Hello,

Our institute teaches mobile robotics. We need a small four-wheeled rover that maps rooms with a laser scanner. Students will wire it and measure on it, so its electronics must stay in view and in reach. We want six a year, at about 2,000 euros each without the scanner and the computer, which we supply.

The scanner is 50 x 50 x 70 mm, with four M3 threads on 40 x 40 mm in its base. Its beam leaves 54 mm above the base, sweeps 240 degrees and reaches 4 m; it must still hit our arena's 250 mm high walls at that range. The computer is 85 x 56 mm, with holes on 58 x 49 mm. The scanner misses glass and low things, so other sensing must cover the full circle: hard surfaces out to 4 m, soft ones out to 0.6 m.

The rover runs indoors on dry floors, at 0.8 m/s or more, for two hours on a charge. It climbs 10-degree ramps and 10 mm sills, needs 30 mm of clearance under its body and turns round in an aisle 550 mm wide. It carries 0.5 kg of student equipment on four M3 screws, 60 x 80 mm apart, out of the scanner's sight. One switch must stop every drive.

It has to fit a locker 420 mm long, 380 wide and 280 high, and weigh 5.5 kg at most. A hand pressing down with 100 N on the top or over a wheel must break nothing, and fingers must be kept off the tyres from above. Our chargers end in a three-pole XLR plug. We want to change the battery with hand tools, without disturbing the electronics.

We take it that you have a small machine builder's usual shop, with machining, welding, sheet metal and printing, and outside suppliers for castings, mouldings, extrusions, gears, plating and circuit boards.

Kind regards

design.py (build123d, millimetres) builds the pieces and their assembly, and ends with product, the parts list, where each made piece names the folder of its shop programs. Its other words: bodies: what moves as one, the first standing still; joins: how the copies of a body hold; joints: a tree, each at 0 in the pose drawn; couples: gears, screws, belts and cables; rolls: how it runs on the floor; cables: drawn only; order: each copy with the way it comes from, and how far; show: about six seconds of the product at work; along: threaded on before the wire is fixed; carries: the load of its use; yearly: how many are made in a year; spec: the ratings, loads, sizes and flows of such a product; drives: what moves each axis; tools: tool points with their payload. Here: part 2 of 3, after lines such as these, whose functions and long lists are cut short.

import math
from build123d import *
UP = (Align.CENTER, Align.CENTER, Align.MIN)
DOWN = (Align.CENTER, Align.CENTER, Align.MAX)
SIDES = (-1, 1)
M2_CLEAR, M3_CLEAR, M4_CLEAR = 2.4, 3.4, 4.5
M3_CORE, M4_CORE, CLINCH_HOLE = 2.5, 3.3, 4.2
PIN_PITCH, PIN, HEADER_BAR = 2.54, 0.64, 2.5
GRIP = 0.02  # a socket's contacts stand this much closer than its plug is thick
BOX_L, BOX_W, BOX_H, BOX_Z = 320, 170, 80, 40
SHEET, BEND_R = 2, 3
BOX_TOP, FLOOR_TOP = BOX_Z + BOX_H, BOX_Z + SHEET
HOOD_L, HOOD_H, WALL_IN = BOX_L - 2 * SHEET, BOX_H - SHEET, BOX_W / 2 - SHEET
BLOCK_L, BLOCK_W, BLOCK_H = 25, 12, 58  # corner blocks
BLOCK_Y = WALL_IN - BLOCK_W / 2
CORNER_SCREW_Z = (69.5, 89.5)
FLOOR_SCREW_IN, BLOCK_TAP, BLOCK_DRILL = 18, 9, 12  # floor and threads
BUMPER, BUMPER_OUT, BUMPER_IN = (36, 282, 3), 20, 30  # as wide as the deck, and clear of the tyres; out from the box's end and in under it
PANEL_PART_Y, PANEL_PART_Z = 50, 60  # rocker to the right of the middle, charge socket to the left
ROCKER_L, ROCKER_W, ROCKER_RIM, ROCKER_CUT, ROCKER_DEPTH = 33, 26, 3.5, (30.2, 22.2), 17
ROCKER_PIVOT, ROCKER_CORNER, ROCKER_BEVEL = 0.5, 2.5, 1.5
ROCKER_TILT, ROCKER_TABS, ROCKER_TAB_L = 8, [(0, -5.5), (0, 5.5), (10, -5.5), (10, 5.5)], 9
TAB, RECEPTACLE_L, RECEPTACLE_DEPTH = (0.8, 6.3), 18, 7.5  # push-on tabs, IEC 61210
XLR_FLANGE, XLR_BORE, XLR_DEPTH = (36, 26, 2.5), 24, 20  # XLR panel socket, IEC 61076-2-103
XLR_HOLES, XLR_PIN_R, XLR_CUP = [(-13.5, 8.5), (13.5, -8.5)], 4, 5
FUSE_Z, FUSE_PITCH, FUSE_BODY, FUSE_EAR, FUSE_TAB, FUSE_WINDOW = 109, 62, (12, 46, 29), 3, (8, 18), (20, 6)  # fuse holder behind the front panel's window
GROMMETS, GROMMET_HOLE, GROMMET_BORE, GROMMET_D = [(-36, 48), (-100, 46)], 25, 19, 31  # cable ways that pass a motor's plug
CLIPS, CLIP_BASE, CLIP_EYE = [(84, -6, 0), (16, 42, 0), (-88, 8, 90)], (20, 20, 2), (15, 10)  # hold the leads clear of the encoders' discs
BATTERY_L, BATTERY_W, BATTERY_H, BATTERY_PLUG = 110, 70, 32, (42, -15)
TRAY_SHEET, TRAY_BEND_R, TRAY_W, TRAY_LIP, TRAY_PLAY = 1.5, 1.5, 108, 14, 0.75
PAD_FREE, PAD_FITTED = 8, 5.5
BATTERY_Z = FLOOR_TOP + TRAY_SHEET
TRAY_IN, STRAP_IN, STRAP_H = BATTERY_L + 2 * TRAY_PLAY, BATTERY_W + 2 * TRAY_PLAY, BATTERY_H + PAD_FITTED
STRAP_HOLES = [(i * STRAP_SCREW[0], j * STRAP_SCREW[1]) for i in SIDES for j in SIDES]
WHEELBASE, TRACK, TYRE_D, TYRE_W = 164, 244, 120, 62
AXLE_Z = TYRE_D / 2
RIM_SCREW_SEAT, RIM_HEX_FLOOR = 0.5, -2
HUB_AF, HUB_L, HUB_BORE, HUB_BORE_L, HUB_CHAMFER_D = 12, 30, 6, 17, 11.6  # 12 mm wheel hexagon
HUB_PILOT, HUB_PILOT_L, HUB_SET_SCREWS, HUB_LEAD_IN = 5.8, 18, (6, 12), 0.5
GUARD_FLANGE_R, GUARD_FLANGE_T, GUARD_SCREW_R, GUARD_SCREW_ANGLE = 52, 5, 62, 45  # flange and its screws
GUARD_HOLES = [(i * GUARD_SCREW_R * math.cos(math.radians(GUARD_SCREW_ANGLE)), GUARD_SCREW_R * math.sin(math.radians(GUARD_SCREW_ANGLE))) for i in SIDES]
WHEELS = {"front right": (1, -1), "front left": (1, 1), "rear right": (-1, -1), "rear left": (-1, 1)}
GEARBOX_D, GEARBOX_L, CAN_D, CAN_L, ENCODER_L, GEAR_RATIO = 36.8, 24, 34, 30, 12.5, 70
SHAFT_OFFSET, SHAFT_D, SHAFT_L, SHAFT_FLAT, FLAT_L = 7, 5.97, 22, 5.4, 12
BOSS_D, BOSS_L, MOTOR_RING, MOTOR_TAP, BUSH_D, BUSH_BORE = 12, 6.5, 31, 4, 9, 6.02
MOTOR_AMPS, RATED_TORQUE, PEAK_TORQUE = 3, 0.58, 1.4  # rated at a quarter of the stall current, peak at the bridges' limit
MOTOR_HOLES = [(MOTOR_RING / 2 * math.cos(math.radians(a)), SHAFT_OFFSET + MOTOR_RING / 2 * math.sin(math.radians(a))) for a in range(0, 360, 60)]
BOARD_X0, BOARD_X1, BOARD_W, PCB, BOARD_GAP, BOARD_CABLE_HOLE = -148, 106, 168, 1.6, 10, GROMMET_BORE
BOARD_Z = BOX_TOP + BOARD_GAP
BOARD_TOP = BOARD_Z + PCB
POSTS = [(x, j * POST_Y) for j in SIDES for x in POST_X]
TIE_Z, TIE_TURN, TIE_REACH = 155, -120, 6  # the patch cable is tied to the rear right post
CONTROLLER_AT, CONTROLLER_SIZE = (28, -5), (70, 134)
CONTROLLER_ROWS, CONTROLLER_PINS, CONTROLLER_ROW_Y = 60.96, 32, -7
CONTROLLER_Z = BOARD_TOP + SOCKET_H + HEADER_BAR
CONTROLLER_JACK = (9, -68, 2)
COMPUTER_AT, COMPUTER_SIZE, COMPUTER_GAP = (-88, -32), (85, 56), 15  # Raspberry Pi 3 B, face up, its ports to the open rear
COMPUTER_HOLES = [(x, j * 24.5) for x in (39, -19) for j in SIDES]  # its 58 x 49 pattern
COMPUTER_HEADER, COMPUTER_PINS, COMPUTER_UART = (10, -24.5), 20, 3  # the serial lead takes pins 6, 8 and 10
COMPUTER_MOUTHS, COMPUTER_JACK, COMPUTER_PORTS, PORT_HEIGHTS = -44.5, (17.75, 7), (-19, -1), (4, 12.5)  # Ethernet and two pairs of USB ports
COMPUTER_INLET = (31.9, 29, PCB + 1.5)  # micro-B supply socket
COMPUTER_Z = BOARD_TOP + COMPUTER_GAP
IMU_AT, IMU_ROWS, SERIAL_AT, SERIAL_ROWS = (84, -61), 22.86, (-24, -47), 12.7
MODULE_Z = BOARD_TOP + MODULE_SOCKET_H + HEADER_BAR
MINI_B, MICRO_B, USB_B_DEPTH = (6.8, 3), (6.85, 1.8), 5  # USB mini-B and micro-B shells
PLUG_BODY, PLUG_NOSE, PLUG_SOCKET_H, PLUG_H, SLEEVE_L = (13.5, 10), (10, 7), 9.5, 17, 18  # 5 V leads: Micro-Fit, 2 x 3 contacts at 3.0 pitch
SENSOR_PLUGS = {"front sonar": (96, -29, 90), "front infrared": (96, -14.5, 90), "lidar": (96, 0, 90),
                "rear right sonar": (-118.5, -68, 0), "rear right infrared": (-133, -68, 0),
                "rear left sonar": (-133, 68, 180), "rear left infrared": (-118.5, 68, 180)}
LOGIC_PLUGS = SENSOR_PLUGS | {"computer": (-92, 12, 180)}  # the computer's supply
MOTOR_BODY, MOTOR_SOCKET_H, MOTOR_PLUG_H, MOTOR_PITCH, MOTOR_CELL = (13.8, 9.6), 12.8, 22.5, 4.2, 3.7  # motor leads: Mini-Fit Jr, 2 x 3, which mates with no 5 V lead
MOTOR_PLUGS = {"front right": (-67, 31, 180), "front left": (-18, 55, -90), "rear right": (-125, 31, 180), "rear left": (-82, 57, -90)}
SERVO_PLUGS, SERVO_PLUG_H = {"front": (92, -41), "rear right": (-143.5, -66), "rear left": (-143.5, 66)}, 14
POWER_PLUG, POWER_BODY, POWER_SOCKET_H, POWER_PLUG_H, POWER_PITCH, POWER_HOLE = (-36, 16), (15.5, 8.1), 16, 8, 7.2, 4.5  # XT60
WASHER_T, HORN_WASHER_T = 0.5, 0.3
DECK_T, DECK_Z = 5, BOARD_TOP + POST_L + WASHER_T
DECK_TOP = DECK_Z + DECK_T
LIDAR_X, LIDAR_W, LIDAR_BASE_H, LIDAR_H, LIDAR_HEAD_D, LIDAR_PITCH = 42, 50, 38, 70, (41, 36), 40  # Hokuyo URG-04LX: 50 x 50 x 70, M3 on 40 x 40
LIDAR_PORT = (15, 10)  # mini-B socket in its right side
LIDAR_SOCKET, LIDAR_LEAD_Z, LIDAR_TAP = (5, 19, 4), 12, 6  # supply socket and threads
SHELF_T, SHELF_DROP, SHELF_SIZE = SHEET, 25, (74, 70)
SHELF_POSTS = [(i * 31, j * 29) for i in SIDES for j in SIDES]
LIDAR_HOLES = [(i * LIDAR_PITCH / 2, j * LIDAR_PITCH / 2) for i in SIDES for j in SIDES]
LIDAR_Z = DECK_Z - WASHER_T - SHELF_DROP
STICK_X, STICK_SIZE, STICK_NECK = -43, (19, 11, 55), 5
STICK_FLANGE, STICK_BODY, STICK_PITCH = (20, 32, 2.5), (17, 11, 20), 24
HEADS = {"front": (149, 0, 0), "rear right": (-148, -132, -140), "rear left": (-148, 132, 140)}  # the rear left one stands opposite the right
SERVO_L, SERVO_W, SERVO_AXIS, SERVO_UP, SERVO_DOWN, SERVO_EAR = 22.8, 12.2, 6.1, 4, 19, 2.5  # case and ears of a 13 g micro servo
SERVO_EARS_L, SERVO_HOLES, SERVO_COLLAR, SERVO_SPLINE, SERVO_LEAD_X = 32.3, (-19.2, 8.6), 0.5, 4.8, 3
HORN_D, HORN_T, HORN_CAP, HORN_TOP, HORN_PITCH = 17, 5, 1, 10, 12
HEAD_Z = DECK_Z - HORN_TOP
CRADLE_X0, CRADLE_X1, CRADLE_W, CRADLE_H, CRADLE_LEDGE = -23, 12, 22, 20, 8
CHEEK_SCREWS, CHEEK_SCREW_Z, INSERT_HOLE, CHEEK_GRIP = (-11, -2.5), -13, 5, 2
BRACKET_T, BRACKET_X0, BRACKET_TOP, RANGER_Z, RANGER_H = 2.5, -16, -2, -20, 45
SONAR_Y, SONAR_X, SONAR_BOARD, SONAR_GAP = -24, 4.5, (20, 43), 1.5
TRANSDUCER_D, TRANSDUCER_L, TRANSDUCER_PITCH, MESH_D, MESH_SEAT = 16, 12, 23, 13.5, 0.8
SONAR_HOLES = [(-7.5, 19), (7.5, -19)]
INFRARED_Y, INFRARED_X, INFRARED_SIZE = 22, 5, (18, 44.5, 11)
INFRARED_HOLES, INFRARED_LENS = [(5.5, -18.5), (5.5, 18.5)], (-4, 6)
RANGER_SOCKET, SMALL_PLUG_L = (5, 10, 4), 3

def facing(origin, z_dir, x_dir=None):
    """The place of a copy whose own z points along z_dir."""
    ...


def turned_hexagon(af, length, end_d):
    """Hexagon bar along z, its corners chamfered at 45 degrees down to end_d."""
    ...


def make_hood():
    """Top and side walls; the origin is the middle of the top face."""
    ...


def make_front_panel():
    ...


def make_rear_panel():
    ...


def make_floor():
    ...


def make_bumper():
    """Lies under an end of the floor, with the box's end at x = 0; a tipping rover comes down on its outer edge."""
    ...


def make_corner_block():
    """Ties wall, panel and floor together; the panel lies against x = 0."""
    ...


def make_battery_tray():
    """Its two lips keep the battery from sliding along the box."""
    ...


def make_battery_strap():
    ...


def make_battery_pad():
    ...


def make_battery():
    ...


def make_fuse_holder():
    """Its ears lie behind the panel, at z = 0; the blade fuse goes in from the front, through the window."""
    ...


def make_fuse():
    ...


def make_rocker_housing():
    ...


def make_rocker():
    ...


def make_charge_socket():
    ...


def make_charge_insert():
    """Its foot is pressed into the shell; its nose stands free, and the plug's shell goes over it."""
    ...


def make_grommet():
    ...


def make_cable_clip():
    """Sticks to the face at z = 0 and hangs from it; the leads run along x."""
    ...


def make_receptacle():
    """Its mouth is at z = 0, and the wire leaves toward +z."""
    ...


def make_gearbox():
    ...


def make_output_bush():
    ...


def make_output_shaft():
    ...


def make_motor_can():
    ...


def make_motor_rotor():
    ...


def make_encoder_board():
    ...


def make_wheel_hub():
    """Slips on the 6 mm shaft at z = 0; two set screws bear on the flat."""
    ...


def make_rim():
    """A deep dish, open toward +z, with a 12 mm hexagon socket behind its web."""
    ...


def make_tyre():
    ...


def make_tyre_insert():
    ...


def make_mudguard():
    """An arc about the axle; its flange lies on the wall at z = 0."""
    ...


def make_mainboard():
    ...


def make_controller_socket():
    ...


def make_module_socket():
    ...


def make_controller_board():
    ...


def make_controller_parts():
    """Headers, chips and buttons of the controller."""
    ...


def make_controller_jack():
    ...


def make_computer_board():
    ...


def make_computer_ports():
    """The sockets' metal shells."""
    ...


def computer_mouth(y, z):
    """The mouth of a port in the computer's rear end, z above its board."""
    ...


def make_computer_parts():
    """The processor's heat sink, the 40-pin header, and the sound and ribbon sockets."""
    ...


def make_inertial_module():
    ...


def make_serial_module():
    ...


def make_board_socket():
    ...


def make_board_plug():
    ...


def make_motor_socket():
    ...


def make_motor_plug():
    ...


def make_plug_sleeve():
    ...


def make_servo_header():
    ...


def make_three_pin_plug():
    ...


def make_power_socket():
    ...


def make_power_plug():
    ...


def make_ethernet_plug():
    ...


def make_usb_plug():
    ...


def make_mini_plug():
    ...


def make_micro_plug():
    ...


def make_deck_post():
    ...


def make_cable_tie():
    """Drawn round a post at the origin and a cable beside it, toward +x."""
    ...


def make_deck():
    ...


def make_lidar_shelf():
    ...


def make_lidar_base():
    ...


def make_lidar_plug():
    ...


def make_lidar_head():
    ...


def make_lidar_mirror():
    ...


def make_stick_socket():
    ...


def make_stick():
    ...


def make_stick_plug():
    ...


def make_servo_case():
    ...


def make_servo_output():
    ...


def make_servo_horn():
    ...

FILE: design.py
def make_servo_cradle():
    with BuildPart() as cradle:
        with BuildSketch(Plane.XZ):
            tail = CRADLE_X0 + 3
            Polygon((CRADLE_X0, 0), (CRADLE_X0, -CRADLE_LEDGE), (tail, -CRADLE_LEDGE - 3), (tail, -CRADLE_H), (CRADLE_X1, -CRADLE_H), (CRADLE_X1, 0), align=None)
        extrude(amount=CRADLE_W / 2, both=True)
        with Locations((SERVO_AXIS - SERVO_L / 2, 0)):
            Box(SERVO_L + 0.6, SERVO_W + 0.6, CRADLE_H, align=DOWN, mode=Mode.SUBTRACT)
        chamfer(cradle.faces().sort_by(Axis.Z)[-1].inner_wires()[0].edges().filter_by(Axis.X), 0.5)
        with Locations(*[(x, 0, 0) for x in SERVO_HOLES]):
            Hole(0.8, 6.5)
        with Locations(*[(x, 0, CHEEK_SCREW_Z) for x in CHEEK_SCREWS]):
            Cylinder(INSERT_HOLE / 2, CRADLE_W, rotation=(90, 0, 0), mode=Mode.SUBTRACT)
    return cradle.part


def ranger_bracket(side, plate_x, middle, width):
    """An angle: its leg lies on the cradle's cheek, its plate, from plate_x forward, carries a ranger."""
    cheek = side * CRADLE_W / 2
    with BuildPart() as bracket:
        with BuildSketch(Plane.XZ.offset(-cheek)):
            Polygon((BRACKET_X0, BRACKET_TOP), (BRACKET_X0, -CRADLE_H), (plate_x - 6, -CRADLE_H), (plate_x + BRACKET_T, -CRADLE_H - 8), (plate_x + BRACKET_T, BRACKET_TOP), align=None)
            with Locations(*[(x, CHEEK_SCREW_Z) for x in CHEEK_SCREWS]):
                Circle(M4_CLEAR / 2, mode=Mode.SUBTRACT)
        extrude(amount=BRACKET_T, dir=(0, side, 0))
        with Locations(*[facing((x, cheek + side * CHEEK_GRIP, CHEEK_SCREW_Z), (0, side, 0)) for x in CHEEK_SCREWS]):
            Cylinder(4.1, BRACKET_T, align=UP, mode=Mode.SUBTRACT)  # seats of the screws' heads
        with BuildSketch(Plane.YZ.offset(plate_x)):
            edge = middle + side * width / 2
            with Locations(((cheek + edge) / 2, RANGER_Z)):
                RectangleRounded(abs(edge - cheek), RANGER_H, 1)
        extrude(amount=BRACKET_T)
    return bracket.part


def make_sonar_bracket():
    front = Plane.YZ.offset(SONAR_X + PCB)
    with BuildPart() as bracket:
        add(ranger_bracket(-1, SONAR_X + PCB + SONAR_GAP, SONAR_Y, SONAR_BOARD[0] + 1))
        with BuildSketch(front):
            with Locations((SONAR_Y, RANGER_Z)), Locations(*SONAR_HOLES):
                Circle(2.3)
        extrude(amount=SONAR_GAP)
        with BuildSketch(front):
            with Locations((SONAR_Y, RANGER_Z)):
                with GridLocations(0, TRANSDUCER_PITCH, 1, 2):
                    Circle(TRANSDUCER_D / 2 + 0.3)
                with Locations(*SONAR_HOLES):
                    Circle(M2_CLEAR / 2)
                with Locations((-6, 0)):
                    Circle(2.5)  # window of the light sensor
        extrude(amount=SONAR_GAP + BRACKET_T, mode=Mode.SUBTRACT)
    return bracket.part


def make_infrared_bracket():
    with BuildPart() as bracket:
        add(ranger_bracket(1, INFRARED_X - BRACKET_T, INFRARED_Y, INFRARED_SIZE[0] + 1))
        with BuildSketch(Plane.YZ.offset(INFRARED_X)):
            with Locations((INFRARED_Y, RANGER_Z)):
                Rectangle(RANGER_SOCKET[0] + 1, RANGER_SOCKET[1] + 1)  # way of the plug
                with Locations(*INFRARED_HOLES):
                    Circle(M2_CLEAR / 2)
        extrude(amount=-BRACKET_T, mode=Mode.SUBTRACT)
    return bracket.part


def small_socket(size):
    """A sensor's keyed socket, 2.0 mm pitch; it hangs from z = 0."""
    w, h, depth = size
    with BuildPart() as socket:
        Box(w, h, depth, align=DOWN)
        with Locations((0, 0, -0.5)):
            Box(w - 1.6, h - 1.6, depth, align=DOWN, mode=Mode.SUBTRACT)
    return socket.part


def small_plug(size):
    w, h, depth = size
    with BuildPart() as plug:
        Box(w - 1.6 + GRIP, h - 1.6, depth - 0.8, align=UP)
        Box(w - 0.6, h, SMALL_PLUG_L, align=DOWN)
    return plug.part


def make_ranger_plug():
    return small_plug(RANGER_SOCKET)


def make_sonar_board():
    with BuildPart() as board:
        Box(*SONAR_BOARD, PCB, align=UP)
        with Locations(*SONAR_HOLES):
            Hole(M2_CLEAR / 2)
        add(small_socket(RANGER_SOCKET))
        with GridLocations(0, 24, 1, 2):
            Box(7, 9, 1.6, align=DOWN)  # chips
        with Locations((-6, 0, PCB)):
            Cylinder(2, SONAR_GAP + BRACKET_T, align=UP)  # light sensor
    return board.part


def make_transducer():
    with BuildPart() as can:
        Cylinder(TRANSDUCER_D / 2, TRANSDUCER_L, align=UP)
        fillet(can.edges().group_by(Axis.Z)[-1], 0.5)
        with Locations((0, 0, TRANSDUCER_L)):
            Hole(MESH_D / 2, MESH_SEAT)
    return can.part


def make_transducer_mesh():
    with BuildPart() as mesh:  # woven wire over the cone
        with Locations((0, 0, TRANSDUCER_L - MESH_SEAT)):
            Cylinder(MESH_D / 2, 0.4, align=UP)
    return mesh.part


def make_infrared_ranger():
    with BuildPart() as ranger:
        with BuildSketch():
            RectangleRounded(*INFRARED_SIZE[:2], 1)
            with Locations(*INFRARED_HOLES):
                Circle(M2_CLEAR / 2, mode=Mode.SUBTRACT)
        extrude(amount=INFRARED_SIZE[2])
        with Locations((*INFRARED_LENS, INFRARED_SIZE[2])):
            Hole(4.25, 2)
            with Locations((0, 9), (0, -16.5)):
                Hole(2.4, 2)
        add(small_socket(RANGER_SOCKET))
    return ranger.part


def make_infrared_optics():
    with BuildPart() as optics:  # receiver lens between the two emitters
        with Locations((*INFRARED_LENS, INFRARED_SIZE[2] - 2)):
            Cylinder(4.25, 3, align=UP)
            with Locations((0, 9), (0, -16.5)):
                Cylinder(2.4, 3, align=UP)
        with Locations((*INFRARED_LENS, INFRARED_SIZE[2] + 1)):
            Hole(2.8, 1)
    return optics.part


# ---------------------------------------------------------------- fasteners

def cap_screw(d, length, head_d, key):
    """ISO 4762."""
    with BuildPart() as screw:
        Cylinder(head_d / 2, d, align=UP)
        Cylinder(d / 2, length, align=DOWN)
        chamfer(screw.edges().group_by(Axis.Z)[-1] + screw.edges().group_by(Axis.Z)[0], 0.1 * d)
        with BuildSketch(Plane.XY.offset(d)):
            RegularPolygon(key / 2, 6, major_radius=False)
        extrude(amount=-0.55 * d, mode=Mode.SUBTRACT)
    return screw.part


def button_screw(d, length, head_d, key):
    """ISO 7380."""
    height = 0.55 * d
    with BuildPart() as screw:
        with BuildSketch(Plane.XZ):
            with BuildLine():
                Polyline((0.22 * head_d, height), (0, height), (0, -length), (0.38 * d, -length), (d / 2, 0.12 * d - length), (d / 2, 0), (head_d / 2, 0), (head_d / 2, 0.15 * height))
                RadiusArc((head_d / 2, 0.15 * height), (0.22 * head_d, height), -0.55 * head_d)
            make_face()
        revolve()
        with BuildSketch(Plane.XY.offset(height)):
            RegularPolygon(key / 2, 6, major_radius=False)
        extrude(amount=-0.6 * height, mode=Mode.SUBTRACT)
    return screw.part


def pan_screw(d, length, head_d, height):
    """Cross-recessed pan head."""
    with BuildPart() as screw:
        Cylinder(head_d / 2, height, align=UP)
        fillet(screw.edges().group_by(Axis.Z)[-1], height / 2)
        Cylinder(d / 2, length, align=DOWN)
        chamfer(screw.edges().group_by(Axis.Z)[0], 0.12 * d)
        with Locations((0, 0, height)), PolarLocations(0, 2, 0, 180):
            Box(0.55 * head_d, 0.25 * d, 0.55 * height, align=DOWN, mode=Mode.SUBTRACT)
    return screw.part


def countersunk_screw(d, length, key):
    """ISO 10642."""
    with BuildPart() as screw:
        Cone(d / 2, 1.12 * d, 0.62 * d, align=DOWN)
        Cylinder(d / 2, length, align=DOWN)
        with BuildSketch():
            RegularPolygon(key / 2, 6, major_radius=False)
        extrude(amount=-0.44 * d, mode=Mode.SUBTRACT)
    return screw.part


def set_screw(d, length, key):
    """ISO 4026."""
    with BuildPart() as screw:
        Cylinder(d / 2, length, align=DOWN)
        chamfer(screw.edges().group_by(Axis.Z)[0], 0.12 * d)
        with BuildSketch():
            RegularPolygon(key / 2, 6, major_radius=False)
        extrude(amount=-0.5 * d, mode=Mode.SUBTRACT)
    return screw.part


def tapped_spacer(d, af, height):
    with BuildPart() as spacer:
        add(turned_hexagon(af, height, af))
        Hole(d / 2)
    return spacer.part


def locking_nut(d, af, height, overall):
    """ISO 10511."""
    with BuildPart() as nut:
        add(turned_hexagon(af, height, af))
        with Locations((0, 0, height)):
            Cone(0.47 * af, 0.4 * af, overall - height, align=UP)
        Hole(d / 2)
    return nut.part


def ring(outside, bore, height, align=UP):
    with BuildPart() as part:
        Cylinder(outside / 2, height, align=align)
        Hole(bore / 2)
    return part.part


def make_clinch_nut():
    with BuildPart() as nut:
        Cylinder(6.3 / 2, 1.5, align=UP)
        Cylinder(CLINCH_HOLE / 2, 0.9, align=DOWN)
        Hole(1.5)
    return nut.part


def make_board_spacer():
    with BuildPart() as spacer:  # stud up, through the mainboard into the deck post
        add(turned_hexagon(5.5, BOARD_GAP, 5.5))
        Cylinder(1.5, 6, align=UP, mode=Mode.SUBTRACT)
        with Locations((0, 0, BOARD_GAP)):
            Cylinder(1.5, 6, align=UP)
        chamfer(spacer.edges().group_by(Axis.Z)[-1], 0.3)
    return spacer.part


# ---------------------------------------------------------------- places

FLIP = Rot(180, 0, 0)
FACE_X = Location(Plane.YZ)
AXLES = [facing((i * WHEELBASE / 2, j * WALL_IN, AXLE_Z), (0, j, 0), (-j, 0, 0)) for i, j in WHEELS.values()]  # at the motor's face, z outward, y up
WHEEL_OUT = TRACK / 2 - WALL_IN
HUB_OUT = WHEEL_OUT + RIM_HEX_FLOOR - HUB_L
CORNERS = [Pos(i * HOOD_L / 2, j * BLOCK_Y, FLOOR_TOP) * Rot(0, 0, 90 - 90 * i) for i, j in WHEELS.values()]
FRONT = facing((HOOD_L / 2, 0, BOX_Z), (1, 0, 0), (0, 1, 0))
REAR = facing((-HOOD_L / 2, 0, BOX_Z), (-1, 0, 0), (0, -1, 0))
ROCKER = FRONT * Pos(-PANEL_PART_Y, PANEL_PART_Z - BOX_Z, SHEET)
CHARGER = FRONT * Pos(PANEL_PART_Y, PANEL_PART_Z - BOX_Z, SHEET)
FUSE = facing((HOOD_L / 2, 0, FUSE_Z), (1, 0, 0), (0, 0, -1))
RECEPTACLES = ([ROCKER * facing((x, y, RECEPTACLE_DEPTH - ROCKER_DEPTH - ROCKER_TAB_L), (0, 0, -1), (1, 0, 0)) for x, y in ROCKER_TABS]
               + [FUSE * facing((0, j * FUSE_TAB[1], RECEPTACLE_DEPTH - FUSE_BODY[2] - FUSE_TAB[0]), (0, 0, -1), (-1, 0, 0)) for j in SIDES])
CLIP_PLACES = [Pos(x, y, BOX_TOP - SHEET) * Rot(0, 0, turn) for x, y, turn in CLIPS]
TIE = Pos(*POSTS[0], TIE_Z) * Rot(0, 0, TIE_TURN)
CONTROLLER = Pos(*CONTROLLER_AT, CONTROLLER_Z)
COMPUTER = Pos(*COMPUTER_AT, COMPUTER_Z)
LIDAR = Pos(LIDAR_X, 0, LIDAR_Z)
STICK = Pos(STICK_X, 0, DECK_TOP)
JACKS = [CONTROLLER * facing(CONTROLLER_JACK, (0, -1, 0), (1, 0, 0)), COMPUTER * computer_mouth(*COMPUTER_JACK)]
USB_PLUGS = [COMPUTER * computer_mouth(y, PORT_HEIGHTS[0]) for y in COMPUTER_PORTS]  # the stick's lead and the lidar's
MICRO_PLUG = COMPUTER * facing(COMPUTER_INLET, (0, 1, 0), (-1, 0, 0))
SERIAL_PLUG = COMPUTER * Pos(*COMPUTER_HEADER, PCB + HEADER_BAR) * Pos(((COMPUTER_PINS - 1) / 2 - COMPUTER_UART) * PIN_PITCH, -PIN_PITCH / 2) * Rot(0, 0, 90)
LIDAR_DATA = facing((LIDAR_PORT[0], -LIDAR_W / 2, LIDAR_PORT[1]), (0, -1, 0), (-1, 0, 0))  # this and the next in the lidar's own coordinates
LIDAR_SUPPLY = facing((LIDAR_W / 2, 0, LIDAR_LEAD_Z), (-1, 0, 0), (0, 0, 1))
BOARD_PLUGS, MOTOR_SOCKETS = [{name: Pos(x, y, BOARD_TOP) * Rot(0, 0, turn) for name, (x, y, turn) in plugs.items()} for plugs in (LOGIC_PLUGS, MOTOR_PLUGS)]
POWER_PLUGS = [Pos(*POWER_PLUG, BOARD_TOP + POWER_SOCKET_H), Pos(*BATTERY_PLUG, BATTERY_Z + BATTERY_H + POWER_SOCKET_H)]
HEAD_PLACES = [Pos(x, y, HEAD_Z) * Rot(0, 0, turn) for x, y, turn in HEADS.values()]
SONARS = [head * Pos(SONAR_X, SONAR_Y, RANGER_Z) * FACE_X for head in HEAD_PLACES]
INFRAREDS = [head * Pos(INFRARED_X, INFRARED_Y, RANGER_Z) * FACE_X for head in HEAD_PLACES]
CHEEKS = [head * facing((x, j * CRADLE_W / 2, CHEEK_SCREW_Z), (0, j, 0)) for head in HEAD_PLACES for j in SIDES for x in CHEEK_SCREWS]

if __name__ == "__main__":
    m3x5, m3x6, m3x10, m4x12 = cap_screw(3, 5, 5.5, 2.5), cap_screw(3, 6, 5.5, 2.5), cap_screw(3, 10, 5.5, 2.5), cap_screw(4, 12, 7, 3)
    m3x6_button, m3x8_button, m3x10_button, m3x12_button, m4x6_button = *[button_screw(3, length, 5.7, 2) for length in (6, 8, 10, 12)], button_screw(4, 6, 7.6, 2.5)
    m2x5, m2x8, m2x10, m2x16, m25x6, tapping = *[pan_screw(2, length, 4, 1.6) for length in (5, 8, 10, 16)], pan_screw(2.5, 6, 5, 2.1), pan_screw(2, 8, 3.8, 1.7)
    m3x12, m3x10_sunk, grub = cap_screw(3, 12, 5.5, 2.5), countersunk_screw(3, 10, 2), set_screw(3, 4, 1.5)
    m3_nut, m2_nut, clinch, insert, washer = locking_nut(3, 5.5, 2.4, 4), locking_nut(2, 4, 1.6, 2.2), make_clinch_nut(), ring(INSERT_HOLE, 4, 4, DOWN), ring(7, 3.2, WASHER_T)
    block, bumper, grommet, clip, receptacle, spacer, post = make_corner_block(), make_bumper(), make_grommet(), make_cable_clip(), make_receptacle(), make_board_spacer(), make_deck_post()
    gearbox, bush, shaft, can, rotor, encoder = make_gearbox(), make_output_bush(), make_output_shaft(), make_motor_can(), make_motor_rotor(), make_encoder_board()
    hub, rim, tyre, tyre_insert, guard = make_wheel_hub(), make_rim(), make_tyre(), make_tyre_insert(), make_mudguard()
    controller_socket, module_socket, board_socket, board_plug, sleeve = make_controller_socket(), make_module_socket(), make_board_socket(), make_board_plug(), make_plug_sleeve()
    servo_header, three_pin_plug, power_plug, ethernet_plug, usb_plug = make_servo_header(), make_three_pin_plug(), make_power_plug(), make_ethernet_plug(), make_usb_plug()
    motor_socket, motor_plug, mesh = make_motor_socket(), make_motor_plug(), make_transducer_mesh()
    computer_spacer, shelf_post = tapped_spacer(2.5, 5, COMPUTER_GAP), tapped_spacer(3, 5.5, SHELF_DROP)
    servo, output, horn, horn_washer = make_servo_case(), make_servo_output(), make_servo_horn(), ring(5, 2.2, HORN_WASHER_T)
    cradle, sonar_bracket, infrared_bracket = make_servo_cradle(), make_sonar_bracket(), make_infrared_bracket()
    sonar, transducer, infrared, optics, ranger_plug = make_sonar_board(), make_transducer(), make_infrared_ranger(), make_infrared_optics(), make_ranger_plug()
    treads = [facing((i * WHEELBASE / 2, j * TRACK / 2, AXLE_Z), (0, 1, 0), (1, 0, 0)) for i, j in WHEELS.values()]  # all chevrons point forward

    assembly = Compound(children=[
        Pos(0, 0, BOX_TOP) * make_hood(),  # Hood-1
        FRONT * make_front_panel(),  # Front panel-1
        REAR * make_rear_panel(),  # Rear panel-1
        Pos(0, 0, BOX_Z) * make_floor(),  # Floor-1
        *[corner * block for corner in CORNERS],  # Corner block
        *[facing((i * (HOOD_L - BLOCK_W) / 2, j * BOX_W / 2, z), (0, j, 0)) * m3x6 for j in SIDES for i in SIDES for z in CORNER_SCREW_Z],  # Wall screw
        *[end * Pos(j * BLOCK_Y, z - BOX_Z, SHEET) * m3x6 for end in (FRONT, REAR) for j in SIDES for z in CORNER_SCREW_Z],  # Panel screw
        *[Pos(i * BOX_L / 2, 0, BOX_Z) * Rot(0, 0, 90 - 90 * i) * bumper for i in SIDES],  # Bumper
        *[corner * Pos(-FLOOR_SCREW_IN, 0, -SHEET - BUMPER[2]) * FLIP * m3x10 for corner in CORNERS],  # Floor screw
        *[Pos(x, y, BOX_TOP) * grommet for x, y in GROMMETS],  # Grommet
        *[place * clip for place in CLIP_PLACES],  # Cable clip
        *[place * receptacle for place in RECEPTACLES],  # Receptacle
        ROCKER * make_rocker_housing(),  # Rocker housing-1
        ROCKER * Pos(0, 0, ROCKER_PIVOT) * Rot(0, ROCKER_TILT, 0) * make_rocker(),  # Rocker-1
        CHARGER * make_charge_socket(),  # Charge socket-1
        CHARGER * make_charge_insert(),  # Charge insert-1
        *[CHARGER * Pos(x, y, XLR_FLANGE[2]) * m3x10_sunk for x, y in XLR_HOLES],  # Socket screw
        *[CHARGER * Pos(x, y, -SHEET) * Rot(0, 0, math.degrees(math.atan2(y, x)) + 30) * FLIP * m3_nut for x, y in XLR_HOLES],  # Socket nut
        FUSE * make_fuse_holder(),  # Fuse holder-1
        FUSE * FLIP * make_fuse(),  # Fuse-1
        *[FUSE * Pos(0, j * FUSE_PITCH / 2, SHEET) * m3x10 for j in SIDES],  # Fuse screw
        *[FUSE * Pos(0, j * FUSE_PITCH / 2, -FUSE_EAR) * FLIP * m3_nut for j in SIDES],  # Fuse nut
        Pos(0, 0, FLOOR_TOP) * make_battery_tray(),  # Battery tray-1
        Pos(0, 0, BATTERY_Z) * make_battery(),  # Battery-1
        Pos(0, 0, BATTERY_Z + STRAP_H - PAD_FREE) * make_battery_pad(),  # Battery pad-1
        Pos(0, 0, BATTERY_Z) * make_battery_strap(),  # Battery strap-1
        *[Pos(x, y, BATTERY_Z + TRAY_SHEET) * clinch for x, y in STRAP_HOLES],  # Strap nut
        *[Pos(x, y, BOX_Z) * FLIP * m3x8_button for x, y in STRAP_HOLES],  # Strap screw
        *[axle * gearbox for axle in AXLES],  # Gearbox
        *[axle * bush for axle in AXLES],  # Output bush
        *[axle * shaft for axle in AXLES],  # Output shaft
        *[axle * can for axle in AXLES],  # Motor can
        *[axle * Pos(0, SHAFT_OFFSET) * rotor for axle in AXLES],  # Motor rotor
        *[axle * encoder for axle in AXLES],  # Encoder board
        *[axle * Pos(x, y, SHEET) * m3x5 for axle in AXLES for x, y in MOTOR_HOLES],  # Motor screw
        *[axle * Pos(0, 0, HUB_OUT) * hub for axle in AXLES],  # Wheel hub
        *[axle * facing((0, SHAFT_D / 2 - SHAFT_FLAT - 4, HUB_OUT + z), (0, -1, 0)) * grub for axle in AXLES for z in HUB_SET_SCREWS],  # Set screw
        *[axle * Pos(0, 0, WHEEL_OUT) * rim for axle in AXLES],  # Rim
        *[tread * tyre for tread in treads],  # Tyre
        *[tread * tyre_insert for tread in treads],  # Tyre insert
        *[axle * Pos(0, 0, WHEEL_OUT + RIM_SCREW_SEAT) * m4x12 for axle in AXLES],  # Wheel screw
        *[axle * Pos(0, 0, SHEET) * guard for axle in AXLES],  # Mudguard
        *[axle * Pos(x, y) * FLIP * clinch for axle in AXLES for x, y in GUARD_HOLES],  # Mudguard nut
        *[axle * Pos(x, y, SHEET + GUARD_FLANGE_T) * m3x10_button for axle in AXLES for x, y in GUARD_HOLES],  # Mudguard screw
        *[Pos(x, y, BOX_TOP) * spacer for x, y in POSTS],  # Board spacer
        *[Pos(x, y, BOX_TOP - SHEET) * FLIP * m3x6 for x, y in POSTS],  # Spacer screw
        Pos(0, 0, BOARD_Z) * make_mainboard(),  # Mainboard-1
        *[CONTROLLER * Pos(i * CONTROLLER_ROWS / 2, CONTROLLER_ROW_Y, BOARD_TOP - CONTROLLER_Z) * controller_socket for i in SIDES],  # Controller socket
        CONTROLLER * make_controller_board(),  # Controller board-1
        CONTROLLER * make_controller_parts(),  # Controller parts-1
        JACKS[0] * make_controller_jack(),  # Controller jack-1
        COMPUTER * make_computer_board(),  # Computer board-1
        COMPUTER * make_computer_ports(),  # Computer ports-1
        COMPUTER * make_computer_parts(),  # Computer parts-1
        *[COMPUTER * Pos(x, y, -COMPUTER_GAP) * computer_spacer for x, y in COMPUTER_HOLES],  # Computer spacer
        *[COMPUTER * Pos(x, y, -COMPUTER_GAP - PCB) * FLIP * m25x6 for x, y in COMPUTER_HOLES],  # Computer screw
        *[COMPUTER * Pos(x, y, PCB) * m25x6 for x, y in COMPUTER_HOLES],  # Computer screw
        *[Pos(x + i * rows / 2, y, BOARD_TOP) * module_socket for (x, y), rows in ((IMU_AT, IMU_ROWS), (SERIAL_AT, SERIAL_ROWS)) for i in SIDES],  # Module socket
        Pos(*IMU_AT, MODULE_Z) * make_inertial_module(),  # Inertial module-1
        Pos(*SERIAL_AT, MODULE_Z) * make_serial_module(),  # Serial module-1
        *[place * board_socket for place in BOARD_PLUGS.values()],  # Board socket
        *[place * Pos(0, 0, PLUG_SOCKET_H) * board_plug for place in BOARD_PLUGS.values()],  # Board plug
        *[BOARD_PLUGS[name] * Pos(0, 0, PLUG_H) * sleeve for name in SENSOR_PLUGS],  # Plug sleeve
        *[place * motor_socket for place in MOTOR_SOCKETS.values()],  # Motor socket
        *[place * Pos(0, 0, MOTOR_SOCKET_H) * motor_plug for place in MOTOR_SOCKETS.values()],  # Motor plug
        *[Pos(x, y, BOARD_TOP) * servo_header for x, y in SERVO_PLUGS.values()],  # Servo header
        *[Pos(x, y, BOARD_TOP + HEADER_BAR) * three_pin_plug for x, y in SERVO_PLUGS.values()],  # Servo plug
        Pos(*POWER_PLUG, BOARD_TOP) * make_power_socket(),  # Power socket-1
        *[place * power_plug for place in POWER_PLUGS],  # Power plug
        *[jack * ethernet_plug for jack in JACKS],  # Ethernet plug
        *[place * usb_plug for place in USB_PLUGS],  # USB plug
        MICRO_PLUG * make_micro_plug(),  # Micro plug-1
        SERIAL_PLUG * three_pin_plug,  # Serial plug-1
        *[Pos(x, y, BOARD_TOP) * post for x, y in POSTS],  # Deck post
        TIE * make_cable_tie(),  # Cable tie-1
        *[Pos(x, y, DECK_Z - WASHER_T) * washer for x, y in POSTS + [(LIDAR_X + x, y) for x, y in SHELF_POSTS]],  # Post washer
        Pos(0, 0, DECK_Z) * make_deck(),  # Deck-1
        *[Pos(x, y, DECK_TOP) * washer for x, y in POSTS],  # Deck washer
        *[Pos(x, y, DECK_TOP + WASHER_T) * m3x12 for x, y in POSTS],  # Deck screw
        *[LIDAR * Pos(x, y) * shelf_post for x, y in SHELF_POSTS],  # Shelf post
        *[Pos(LIDAR_X + x, y, DECK_TOP) * washer for x, y in SHELF_POSTS],  # Deck washer
        *[Pos(LIDAR_X + x, y, DECK_TOP + WASHER_T) * m3x12 for x, y in SHELF_POSTS],  # Deck screw
        LIDAR * Pos(0, 0, -SHELF_T) * make_lidar_shelf(),  # Lidar shelf-1
        *[LIDAR * Pos(x, y, -SHELF_T) * FLIP * m3x6_button for x, y in LIDAR_HOLES + SHELF_POSTS],  # Shelf screw
        LIDAR * make_lidar_base(),  # Lidar base-1
        LIDAR * Pos(0, 0, LIDAR_BASE_H) * make_lidar_head(),  # Lidar head-1
        LIDAR * Pos(0, 0, LIDAR_BASE_H) * make_lidar_mirror(),  # Lidar mirror-1
        LIDAR * LIDAR_DATA * make_mini_plug(),  # Mini plug-1
        LIDAR * LIDAR_SUPPLY * Pos(0, 0, -LIDAR_SOCKET[2]) * make_lidar_plug(),  # Lidar plug-1
        STICK * make_stick_socket(),  # Stick socket-1
        *[STICK * Pos(0, j * STICK_PITCH / 2, STICK_FLANGE[2]) * m3x12_button for j in SIDES],  # Stick screw
        *[STICK * Pos(0, j * STICK_PITCH / 2, -DECK_T) * FLIP * washer for j in SIDES],  # Deck washer
        *[STICK * Pos(0, j * STICK_PITCH / 2, -DECK_T - WASHER_T) * FLIP * m3_nut for j in SIDES],  # Stick nut
        STICK * Pos(0, 0, STICK_FLANGE[2] + STICK_NECK) * make_stick(),  # Radio stick-1
        STICK * Pos(0, 0, STICK_FLANGE[2] + STICK_NECK) * make_stick_plug(),  # Stick plug-1
        *[head * output for head in HEAD_PLACES],  # Servo output
        *[head * horn for head in HEAD_PLACES],  # Servo horn
        *[head * Pos(0, 0, HORN_TOP) * m2x5 for head in HEAD_PLACES],  # Spline screw
        *[head * Pos(0, j * HORN_PITCH / 2, HORN_TOP + DECK_T) * horn_washer for head in HEAD_PLACES for j in SIDES],  # Horn washer
        *[head * Pos(0, j * HORN_PITCH / 2, HORN_TOP + DECK_T + HORN_WASHER_T) * m2x10 for head in HEAD_PLACES for j in SIDES],  # Horn screw
        *[head * servo for head in HEAD_PLACES],  # Servo case
        *[head * cradle for head in HEAD_PLACES],  # Servo cradle
        *[head * Pos(x, 0, SERVO_EAR) * tapping for head in HEAD_PLACES for x in SERVO_HOLES],  # Servo screw
        *[cheek * insert for cheek in CHEEKS],  # Cradle insert
        *[cheek * Pos(0, 0, CHEEK_GRIP) * m4x6_button for cheek in CHEEKS],  # Bracket screw
        *[head * sonar_bracket for head in HEAD_PLACES],  # Sonar bracket
        *[place * sonar for place in SONARS],  # Sonar board
        *[place * Pos(0, j * TRANSDUCER_PITCH / 2, PCB) * transducer for place in SONARS for j in SIDES],  # Transducer
        *[place * Pos(0, j * TRANSDUCER_PITCH / 2, PCB) * mesh for place in SONARS for j in SIDES],  # Transducer mesh
        *[place * Pos(x, y, PCB + SONAR_GAP + BRACKET_T) * m2x8 for place in SONARS for x, y in SONAR_HOLES],  # Sonar screw
        *[place * Pos(x, y) * FLIP * m2_nut for place in SONARS for x, y in SONAR_HOLES],  # Sonar nut
        *[head * infrared_bracket for head in HEAD_PLACES],  # Infrared bracket
        *[place * infrared for place in INFRAREDS],  # Infrared ranger
        *[place * optics for place in INFRAREDS],  # Infrared optics
        *[place * Pos(x, y, INFRARED_SIZE[2]) * m2x16 for place in INFRAREDS for x, y in INFRARED_HOLES],  # Infrared screw
        *[place * Pos(x, y, -BRACKET_T) * FLIP * m2_nut for place in INFRAREDS for x, y in INFRARED_HOLES],  # Infrared nut
        *[place * Pos(0, 0, -RANGER_SOCKET[2]) * ranger_plug for place in SONARS + INFRAREDS],  # Ranger plug
    ])


# ---------------------------------------------------------------- product

def made(folder, material, finish):
    return {"folder": folder, "material": material, "finish": finish}


def bought(name, material, finish, grams, *threads):
    return {"bought": name, "material": material, "finish": finish, "grams": grams} | ({"threads": list(threads)} if threads else {})


def thread(male, d, start, end):
    return {"male": male, "d": d, "pitch": {2: 0.4, 2.5: 0.45, 3: 0.5}[d], "from": list(start), "to": list(end)}


def copies(piece, last, first=1):
    return [f"{piece}-{n}" for n in range(first, last + 1)]


def share(piece, each, k):
    """The copies of a piece that go with the k-th wheel, head or side, counted from 0."""
    return copies(piece, each * (k + 1), each * k + 1)


def pairs(these, those, how):
    return [[a, b, how] for a, b in zip(these, those * len(these))]


def put(these, way=(0, 0, 1), travel=20):
    return {"put": [these] if isinstance(these, str) else these, "from": list(way), "travel": travel}


def spot(place, x=0, y=0, z=0):
    return [round(v, 2) for v in (place * Pos(x, y, z)).position]


def way(place, x=0, y=0, z=1):
    return [round(v, 4) for v in (place * Pos(x, y, z)).position - place.position]


GEARMOTOR = "12 V motor with 37 mm spur gearbox 70:1, 150 rpm, stall 2.65 N m at 5.5 A, Hall encoder 64 counts"
WHEEL = "off-road wheel 120 x 62, glued tyre with foam insert, 12 mm hexagon"
SWITCH = "rocker switch 32 x 25, cut-out 30.2 x 22.2, 2-pole, 30 A at 14 V DC"
XLR = "XLR panel socket, 3-pole, 16 A"
NUCLEO = "144-pin microcontroller board with Ethernet, 5 V 0.3 A"

SBC = "single-board computer Raspberry Pi 3 B, 85 x 56, with Ethernet and USB, 5 V 2.5 A"
SCANNER = "2D laser scanner URG-04LX with mirror motor, 240 deg, 4 m, 10 scans/s, USB, 5 V 0.5 A"
RADIO = "USB wireless stick, 5 V 0.3 A"
SERVO = "hobby servo micro 13 g, metal gears, low top, 5 V 0.8 A, 0.18 N m"
SONAR = "ultrasonic ranger 43 x 20, I2C, 6 m, 5 V 15 mA"
INFRARED = "infrared ranger, analogue, 0.1 to 0.8 m, 5 V 30 mA"
PLUG = "keyed plug 2 x 3, 3.0 mm pitch, 5 A, with crimped lead"
ALUMINIUM = "aluminium 5052-H32"

pieces = {
    "Hood": made("hood", ALUMINIUM, "aluminium"),
    "Front panel": made("front_panel", ALUMINIUM, "aluminium"),
    "Rear panel": made("rear_panel", ALUMINIUM, "aluminium"),
    "Floor": made("floor", ALUMINIUM, "aluminium"),
    "Bumper": made("bumper", "aluminium 6061-T6", "aluminium"),
    "Corner block": made("corner_block", "aluminium 6061-T6", "aluminium"),
    "Battery tray": made("battery_tray", ALUMINIUM, "aluminium"),
    "Battery strap": made("battery_strap", ALUMINIUM, "aluminium"),
    "Battery pad": made("battery_pad", "foam", "black foam"),
    "Wheel hub": made("wheel_hub", "free-cutting steel 11SMnPb30", "blackened steel"),
    "Mudguard": made("mudguard", "PETG", "#1e1e1d plastic"),
    "Mainboard": made("mainboard", "FR4", "#1f6b3a plastic"),
    "Deck post": made("deck_post", "stainless steel 303", "stainless steel"),
    "Deck": made("deck", "acrylic", "clear"),
    "Lidar shelf": made("lidar_shelf", ALUMINIUM, "aluminium"),
    "Servo cradle": made("servo_cradle", "PA12", "black plastic"),
    "Sonar bracket": made("sonar_bracket", "PA12", "black plastic"),
    "Infrared bracket": made("infrared_bracket", "PA12", "black plastic"),
    "Gearbox": bought(GEARMOTOR, "steel", "zinc steel", 77, *[thread(False, 3, (x, y, 0), (x, y, -MOTOR_TAP)) for x, y in MOTOR_HOLES]),
    "Output bush": bought(GEARMOTOR, "sintered bronze", "bronze", 3),
    "Output shaft": bought(GEARMOTOR, "steel", "steel", 17),
    "Motor can": bought(GEARMOTOR, "steel", "zinc steel", 65),
    "Motor rotor": bought(GEARMOTOR, "steel", "blackened steel", 39),
    "Encoder board": bought(GEARMOTOR, "FR4", "green plastic", 4),
    "Rim": bought(WHEEL, "PA6", "white plastic", 36),
    "Tyre": bought(WHEEL, "rubber", "black rubber", 92),
    "Tyre insert": bought(WHEEL, "foam", "grey foam", 8),
    "Battery": bought("LiFePO4 battery pack 12.8 V 4.5 Ah, 20 A, with protection board, thermistor and XT60 socket", "lithium cells in shrink film", "blue plastic", 480),
    "Fuse holder": bought("blade fuse holder for a panel window, with mounting ears and tabs at the back, 30 A", "PA6", "black plastic", 19),
    "Fuse": bought("blade fuse 20 A, ISO 8820-3", "PA6", "yellow plastic", 1.4),
    "Rocker housing": bought(SWITCH, "PA6", "black plastic", 12),
    "Rocker": bought(SWITCH, "PC", "#c8321e plastic", 3),
    "Charge socket": bought(XLR, "zinc", "nickel", 24),
    "Charge insert": bought(XLR, "PA6", "black plastic", 8),
    "Grommet": bought("rubber grommet for a 25 mm hole, 25 x 19, 2 mm panel", "rubber", "black rubber", 3) | {"flexible": True},
    "Cable clip": bought("self-adhesive cable clip, base 20 x 20, eye 15 x 10", "PA6", "white plastic", 1.5),
    "Cable tie": bought("cable tie 2.5 x 100, nylon, 80 N", "PA6", "black plastic", 0.3) | {"flexible": True},
    "Receptacle": bought("insulated push-on receptacle 6.3 x 0.8, crimped, 24 A", "brass", "yellow plastic", 1),
    "Controller board": bought(NUCLEO, "FR4", "white plastic", 28),
    "Controller parts": bought(NUCLEO, "PBT", "black plastic", 22),
    "Controller jack": bought(NUCLEO, "brass", "nickel", 5),
    "Computer board": bought(SBC, "FR4", "#23805a plastic", 18),
    "Computer ports": bought(SBC, "brass", "nickel", 20),
    "Computer parts": bought(SBC, "PBT", "black plastic", 8),
    "Inertial module": bought("inertial module, gyro and accelerometer, I2C, 5 V 12 mA", "FR4", "#1d4f8c plastic", 3),
    "Serial module": bought("isolated serial module, 5 V 20 mA", "FR4", "#dcdcd4 plastic", 4),
    "Controller socket": bought("pin header, female 2x32, 2.54 mm pitch, 8.5 mm high", "PBT", "black plastic", 4),
    "Module socket": bought("pin header, female 1x7, 2.54 mm pitch, 4.5 mm high", "PBT", "black plastic", 0.3),
    "Servo header": bought("servo header, 3 pins at 2.54 mm, 3 A", "PBT", "black plastic", 0.2),
    "Servo plug": bought("servo lead's plug, 3-pole, 3 A", "PBT", "black plastic", 0.4),
    "Serial plug": bought("crimp housing, 3-pole, 2.54 mm pitch, 3 A", "PBT", "black plastic", 0.4),
    "Board socket": bought("keyed board socket 2 x 3, 3.0 mm pitch, 5 A", "PA6", "black plastic", 1.4),
    "Board plug": bought(PLUG, "PA6", "black plastic", 1.8),
    "Plug sleeve": bought(PLUG, "PVC", "grey plastic", 0.5),
    "Motor socket": bought("keyed board socket 2 x 3, 4.2 mm pitch, 8 A", "PA6", "white plastic", 2.4),
    "Motor plug": bought("keyed plug 2 x 3, 4.2 mm pitch, 8 A, with crimped lead", "PA6", "white plastic", 3),
    "Lidar plug": bought("keyed plug, 8-pole, 2.0 mm pitch, 2 A", "PA6", "white plastic", 0.3),
    "Ranger plug": bought("keyed plug, 4-pole, 2.0 mm pitch, 2 A", "PA6", "white plastic", 0.2),
    "Power socket": bought("XT60 board socket, 30 A", "PA6", "black plastic", 3.5),
    "Power plug": bought("XT60 plug, 30 A", "PA6", "black plastic", 3.5),
    "Ethernet plug": bought("RJ45 plug of a patch cable, with boot", "PVC", "#1c86d0 plastic", 4),
    "USB plug": bought("type A plug of a USB cable", "PVC", "black plastic", 5),
    "Mini plug": bought("angled mini-B plug of a USB cable", "PVC", "black plastic", 3),
    "Micro plug": bought("angled micro-B plug of a 5 V supply lead, 3 A", "PVC", "black plastic", 3),
    "Lidar base": bought(SCANNER, "aluminium", "aluminium", 125, *[thread(False, 3, (x, y, 0), (x, y, LIDAR_TAP)) for x, y in LIDAR_HOLES]),
    "Lidar head": bought(SCANNER, "PC", "black plastic", 20),
    "Lidar mirror": bought(SCANNER, "aluminium", "chrome", 15),
    "Stick socket": bought("USB type A panel socket with lead", "PVC", "#e4e2da plastic", 7),
    "Radio stick": bought(RADIO, "ABS", "black plastic", 11),
    "Stick plug": bought(RADIO, "steel", "nickel", 2),
    "Servo case": bought(SERVO, "PA6-GF30", "black plastic", 12),
    "Servo output": bought(SERVO, "brass", "brass", 1.3, thread(False, 2, (0, 0, HORN_TOP - HORN_CAP), (0, 0, HORN_TOP - HORN_CAP - 6))),
    "Servo horn": bought("round servo horn 17 mm, two M2 holes", "acetal (POM)", "white plastic", 1.4, *[thread(False, 2, (0, j * HORN_PITCH / 2, HORN_TOP), (0, j * HORN_PITCH / 2, HORN_TOP - HORN_T)) for j in SIDES]),
    "Sonar board": bought(SONAR, "FR4", "#b02420 plastic", 5),
    "Transducer": bought(SONAR, "aluminium", "aluminium", 2.5),
    "Transducer mesh": bought(SONAR, "steel", "blackened steel", 0.1),
    "Infrared ranger": bought(INFRARED, "ABS", "black plastic", 7),
    "Infrared optics": bought(INFRARED, "PC", "nickel", 0.5),
    "Board spacer": bought("nickel-plated hexagon spacer M3 x 10 with a 6 mm stud", "brass", "nickel", 2.2,
                           thread(False, 3, (0, 0, 0), (0, 0, 6)), thread(True, 3, (0, 0, BOARD_GAP), (0, 0, BOARD_GAP + 6))),
    "Shelf post": bought("nickel-plated hexagon spacer M3 x 25, tapped through", "brass", "nickel", 4.3, thread(False, 3, (0, 0, 0), (0, 0, SHELF_DROP))),
    "Computer spacer": bought("nickel-plated hexagon spacer M2.5 x 15, tapped through", "brass", "nickel", 2.2, thread(False, 2.5, (0, 0, 0), (0, 0, COMPUTER_GAP))),
    "Wheel screw": {"bought": "ISO4762 M4x12", "finish": "blackened steel"},
    "Cradle insert": {"bought": "INSERT M4x4"},
    "Deck washer": {"bought": "NYLON M3"},
    "Post washer": bought("self-adhesive nylon washer M3, 3.2 x 7 x 0.5", "PA6", "white plastic", 0.02),
    "Horn washer": {"bought": "NYLON M2"},
} | {name: {"bought": size, "finish": "zinc steel"} for size, names in {
    "ISO4762 M3x5": ["Motor screw"], "ISO4762 M3x6": ["Wall screw", "Panel screw", "Spacer screw"], "ISO4762 M3x10": ["Floor screw", "Fuse screw"],
    "ISO4762 M3x12": ["Deck screw"],  # with a nylon locking patch, DIN 267-28; 0.1 N m puts 7 MPa on the acrylic between its washers
    "ISO7380 M3x6": ["Shelf screw"], "ISO7380 M3x8": ["Strap screw"], "ISO7380 M3x10": ["Mudguard screw"], "ISO7380 M3x12": ["Stick screw"], "ISO7380 M4x6": ["Bracket screw"], "ISO10642 M3x10": ["Socket screw"],
    "ISO7045 M2x5": ["Spline screw"], "ISO7045 M2x8": ["Sonar screw"], "ISO7045 M2x10": ["Horn screw"], "ISO7045 M2x16": ["Infrared screw"], "ISO7045 M2.5x6": ["Computer screw"],
    "TAPPING 2x8": ["Servo screw"], "ISO4026 M3x4": ["Set screw"],
    "ISO10511 M3": ["Socket nut", "Fuse nut", "Stick nut"], "ISO10511 M2": ["Sonar nut", "Infrared nut"], "CLINCH M3": ["Strap nut", "Mudguard nut"]}.items() for name in names}

bodies, joints, couples, drives = {"chassis": ["Hood-1"]}, [], [], []
for k, (name, axle) in enumerate(zip(WHEELS, AXLES)):
    wheel, motor, n = f"{name} wheel", f"{name} motor", k + 1
    bodies[wheel] = [f"{piece}-{n}" for piece in ("Output shaft", "Wheel hub", "Rim", "Tyre", "Tyre insert", "Wheel screw")] + share("Set screw", 2, k)
    bodies[motor] = [f"Motor rotor-{n}"]
    joints += [{"name": wheel, "type": "hinge", "on": "chassis", "moves": wheel, "at": spot(axle), "axis": [0, 1, 0]},
               {"name": motor, "type": "hinge", "on": "chassis", "moves": motor, "at": spot(axle, y=SHAFT_OFFSET, z=-GEARBOX_L), "axis": [0, 1, 0]}]
    couples.append({"follows": motor, "drive": wheel, "ratio": GEAR_RATIO, "between": [f"Motor rotor-{n}", f"Output shaft-{n}"], "unit": True})  # the spur stages between are not drawn
    drives.append({"joint": wheel, "by": [f"Motor can-{n}", f"Motor rotor-{n}"], "rated": RATED_TORQUE, "peak": PEAK_TORQUE, "speed": 900})  # speed unloaded
for k, (name, head) in enumerate(zip(HEADS, HEAD_PLACES)):
    body, n = f"{name} head", k + 1
    bodies[body] = ([f"{piece}-{n}" for piece in ("Servo case", "Servo cradle", "Sonar bracket", "Sonar board", "Infrared bracket", "Infrared ranger", "Infrared optics", "Ranger plug")]
                    + [copy for piece in ("Servo screw", "Transducer", "Transducer mesh", "Sonar screw", "Sonar nut", "Infrared screw", "Infrared nut") for copy in share(piece, 2, k)]
                    + share("Cradle insert", 4, k) + share("Bracket screw", 4, k) + [f"Ranger plug-{n + len(HEADS)}"])
    joints.append({"name": body, "type": "hinge", "on": "chassis", "moves": body, "at": spot(head, z=SERVO_UP), "axis": [0, 0, 1], "range": [-90, 90]})
    drives.append({"joint": body, "by": [f"Servo output-{n}", f"Servo case-{n}"], "rated": 0.06, "peak": 0.18, "speed": 500})
bodies |= {"lidar mirror": ["Lidar mirror-1"], "rocker": ["Rocker-1"]}
joints += [{"name": "lidar mirror", "type": "hinge", "on": "chassis", "moves": "lidar mirror", "at": spot(LIDAR, z=LIDAR_BASE_H), "axis": [0, 0, 1]},
           {"name": "rocker", "type": "hinge", "on": "chassis", "moves": "rocker", "at": spot(ROCKER, z=ROCKER_PIVOT), "axis": [0, 0, 1], "range": [-2 * ROCKER_TILT, 0],
            "holds_by": ["Rocker-1", "Rocker housing-1"]}]  # held by the switch's own over-centre spring
drives.append({"joint": "lidar mirror", "by": ["Lidar base-1", "Lidar mirror-1"], "rated": 0.002, "peak": 0.005, "speed": 3600})

SOLDERED = copies("Controller socket", 2) + copies("Module socket", 4) + copies("Board socket", len(BOARD_PLUGS)) + copies("Motor socket", 4) + copies("Servo header", 3) + ["Power socket-1"]
joins = pairs(copies("Mudguard nut", 8), ["Hood-1"], "press") + pairs(copies("Strap nut", 4), ["Battery strap-1"], "press")  # clinched: the sheet flows into a knurled undercut
joins += [join for k in range(3) for join in pairs(share("Cradle insert", 4, k), [f"Servo cradle-{k + 1}"], "press")]  # knurled and melted in
joins += pairs(copies("Servo horn", 3), copies("Servo output", 3), "press")  # a spline of 21 teeth, drawn home by its screw
joins += pairs(copies("Grommet", 2), ["Hood-1"], "snap") + [["Rocker housing-1", "Front panel-1", "snap"]]
joins += [["Cable tie-1", "Deck post-1", "tie"]]  # a strap drawn tight round post and cable, which its ratchet holds
joins += pairs(copies("Cable clip", len(CLIPS)), ["Hood-1"], "glue") + [["Battery pad-1", "Battery strap-1", "glue"]]  # by adhesive tape
joins += pairs(copies("Post washer", 14), copies("Deck post", 10) + copies("Shelf post", 4), "glue")  # by their adhesive backs
joins += pairs(SOLDERED, ["Mainboard-1"], "solder")  # by pins through the board, which are not drawn
joins += (pairs(["Controller parts-1", "Controller jack-1"], ["Controller board-1"], "solder") + pairs(["Computer ports-1", "Computer parts-1"], ["Computer board-1"], "solder")
          + [["Charge insert-1", "Charge socket-1", "press"]])  # as these units are sold
# Plugs that spring contacts hold, and that pull out by hand
joins += ([["Fuse-1", "Fuse holder-1", "press"], ["Stick plug-1", "Stick socket-1", "press"], ["Serial plug-1", "Computer parts-1", "press"]]
          + pairs(copies("Controller socket", 2), ["Controller parts-1"], "press") + pairs(copies("Module socket", 4), 2 * ["Inertial module-1"] + 2 * ["Serial module-1"], "press")
          + pairs(copies("Servo plug", 3), copies("Servo header", 3), "press") + pairs(copies("Power plug", 2), ["Power socket-1", "Battery-1"], "press")
          + pairs(copies("USB plug", 2) + ["Micro plug-1"], ["Computer ports-1"], "press") + pairs(["Mini plug-1", "Lidar plug-1"], ["Lidar base-1"], "press")
          + pairs(copies("Receptacle", 6), 4 * ["Rocker housing-1"] + 2 * ["Fuse holder-1"], "press")
          + pairs(copies("Ranger plug", 6), copies("Sonar board", 3) + copies("Infrared ranger", 3), "press"))
# Plugs that a latch holds, which a thumb lets go
joins += (pairs(copies("Board plug", len(BOARD_PLUGS)), copies("Board socket", len(BOARD_PLUGS)), "press") + pairs(copies("Motor plug", 4), copies("Motor socket", 4), "press")
          + pairs(copies("Ethernet plug", 2), ["Controller jack-1", "Computer ports-1"], "press"))
# Screws that turn or shake go in with medium threadlocker, which a key still undoes
for k in range(len(WHEELS)):
    joins += pairs(share("Motor screw", 6, k), [f"Gearbox-{k + 1}"], "glue") + pairs(share("Set screw", 2, k) + [f"Wheel screw-{k + 1}"], [f"Wheel hub-{k + 1}"], "glue")

ABOVE, BELOW, AHEAD, BEHIND, LEFT, RIGHT = (0, 0, 1), (0, 0, -1), (1, 0, 0), (-1, 0, 0), (0, 1, 0), (0, -1, 0)
PLUG_LIFT, LIDAR_LEAD = 8, list(SENSOR_PLUGS).index("lidar") + 1
order = [put("Hood-1")]
for k, axle in enumerate(AXLES):
    order.append(put(share("Mudguard nut", 2, k), way(axle, z=-1), 10))
order += [put(copies("Grommet", 2)), put(copies("Cable clip", len(CLIPS)), BELOW), put(copies("Board spacer", 10)), put(copies("Spacer screw", 10), BELOW)]
for k, axle in enumerate(AXLES):
    order += [{"put": [f"{piece}-{k + 1}" for piece in ("Gearbox", "Output bush", "Output shaft", "Motor can", "Motor rotor", "Encoder board")], "path": [way(axle, z=-SHAFT_L - 2), [0, 0, -60]]},
              put(share("Motor screw", 6, k), way(axle))]
order += [put(copies("Corner block", 4), BELOW, 70), put(copies("Wall screw", 4), (0, -1, 0)), put(copies("Wall screw", 8, 5), (0, 1, 0)),
          {"group": "front panel", "steps": [put("Front panel-1"), put(["Rocker housing-1", "Rocker-1"], AHEAD, 35), put(["Charge socket-1", "Charge insert-1"], AHEAD, 35),
                                             put(copies("Socket screw", 2), AHEAD), put(copies("Socket nut", 2), BEHIND, 30),
                                             put("Fuse holder-1", BEHIND, 45), put(copies("Fuse screw", 2), AHEAD), put(copies("Fuse nut", 2), BEHIND, 45)]},
          put("@front panel", AHEAD, 40), put(copies("Panel screw", 4), AHEAD), put("Rear panel-1", BEHIND), put(copies("Panel screw", 8, 5), BEHIND),
          put(copies("Receptacle", 6), BEHIND, 10), put("Fuse-1", AHEAD),
          {"group": "strap", "steps": [put("Battery strap-1"), put(copies("Strap nut", 4), travel=40), put("Battery pad-1", BELOW, 40)]},
          {"group": "floor", "steps": [put("Floor-1"), put("Battery tray-1"), put("Battery-1", travel=30), put("@strap", travel=50), put(copies("Strap screw", 4), BELOW), put("Power plug-2")]},
          put("@floor", BELOW, 70), put(copies("Bumper", 2), BELOW), put(copies("Floor screw", 4), BELOW)]
for k, axle in enumerate(AXLES):
    out, n = way(axle), k + 1
    order += [put(f"Wheel hub-{n}", out), put(share("Set screw", 2, k), BELOW, 10), put(f"Mudguard-{n}", out, 45), put(share("Mudguard screw", 2, k), out, 80),
              put([f"Rim-{n}", f"Tyre-{n}", f"Tyre insert-{n}"], out, 75), put(f"Wheel screw-{n}", out, 45)]
order += [{"group": "mainboard", "steps": [
              put("Mainboard-1"), put(SOLDERED), put(copies("Computer spacer", 4)), put(copies("Computer screw", 4), BELOW),
              put(["Computer board-1", "Computer ports-1", "Computer parts-1"]), put(copies("Computer screw", 8, 5), travel=30),
              put(["Controller board-1", "Controller parts-1", "Controller jack-1"]), put(["Inertial module-1", "Serial module-1"]),
              put("Serial plug-1"), {"put": ["Micro plug-1"], "path": [[0, USB_B_DEPTH + 1, 0], [0, 0, 30]]}]},
          put("@mainboard", travel=30), put(copies("Deck post", 10)), put(copies("Post washer", 10)),
          *[put([f"Board plug-{n}", f"Plug sleeve-{n}"]) for n in range(1, len(SENSOR_PLUGS) + 1) if n != LIDAR_LEAD],
          put([f"Board plug-{len(BOARD_PLUGS)}", "Power plug-1"] + copies("Motor plug", 4)),
          put("Ethernet plug-1", (0, -1, 0)), put("Ethernet plug-2", BEHIND), {"put": ["Cable tie-1"], "in_place": "tied"}]
for k, (name, head) in enumerate(zip(HEADS, HEAD_PLACES)):
    n, ahead, behind, left, right = k + 1, way(head, 1, 0, 0), way(head, -1, 0, 0), way(head, 0, 1, 0), way(head, 0, -1, 0)
    order += [{"group": f"{name} sonar", "steps": [put(f"Sonar bracket-{n}"), put([f"Sonar board-{n}"] + share("Transducer", 2, k) + share("Transducer mesh", 2, k), behind, 45),
                                                   put(share("Sonar screw", 2, k), ahead), put(share("Sonar nut", 2, k), behind, 30)]},
              {"group": f"{name} infrared", "steps": [put(f"Infrared bracket-{n}"), put([f"Infrared ranger-{n}", f"Infrared optics-{n}"], ahead),
                                                      put(share("Infrared screw", 2, k), ahead), put(share("Infrared nut", 2, k), behind, 30)]},
              {"group": f"{name} head", "steps": [
                  put(f"Servo cradle-{n}"), put(share("Cradle insert", 2, 2 * k), right), put(share("Cradle insert", 2, 2 * k + 1), left),
                  put([f"Servo case-{n}", f"Servo output-{n}"], travel=25), put(share("Servo screw", 2, k)), put(f"Servo horn-{n}"), put(f"Spline screw-{n}"),
                  put(f"@{name} sonar", right), put(share("Bracket screw", 2, 2 * k), right, 30), put(f"@{name} infrared", left), put(share("Bracket screw", 2, 2 * k + 1), left, 30)]}]
order += [{"group": "lidar", "steps": [put("Lidar shelf-1"), put(["Lidar base-1", "Lidar head-1", "Lidar mirror-1"]), put(copies("Shelf post", 4), travel=45),
                                       put(copies("Shelf screw", 8), BELOW), put(copies("Post washer", 14, 11)), put("Mini plug-1", RIGHT), put("Lidar plug-1", AHEAD)]},
          {"group": "deck", "steps": [put("Deck-1"), put("@lidar", BELOW, 50), put(copies("Deck washer", 14, 11)), put(copies("Deck screw", 14, 11)),
                                      put("Stick socket-1", travel=25), put(copies("Stick screw", 2)), put(copies("Deck washer", 16, 15), BELOW), put(copies("Stick nut", 2), BELOW),
                                      *[put(f"@{name} head", BELOW) for name in HEADS], put(copies("Horn washer", 6)), put(copies("Horn screw", 6))]},
          put("@deck", travel=70), put(copies("Deck washer", 10)), put(copies("Deck screw", 10))]
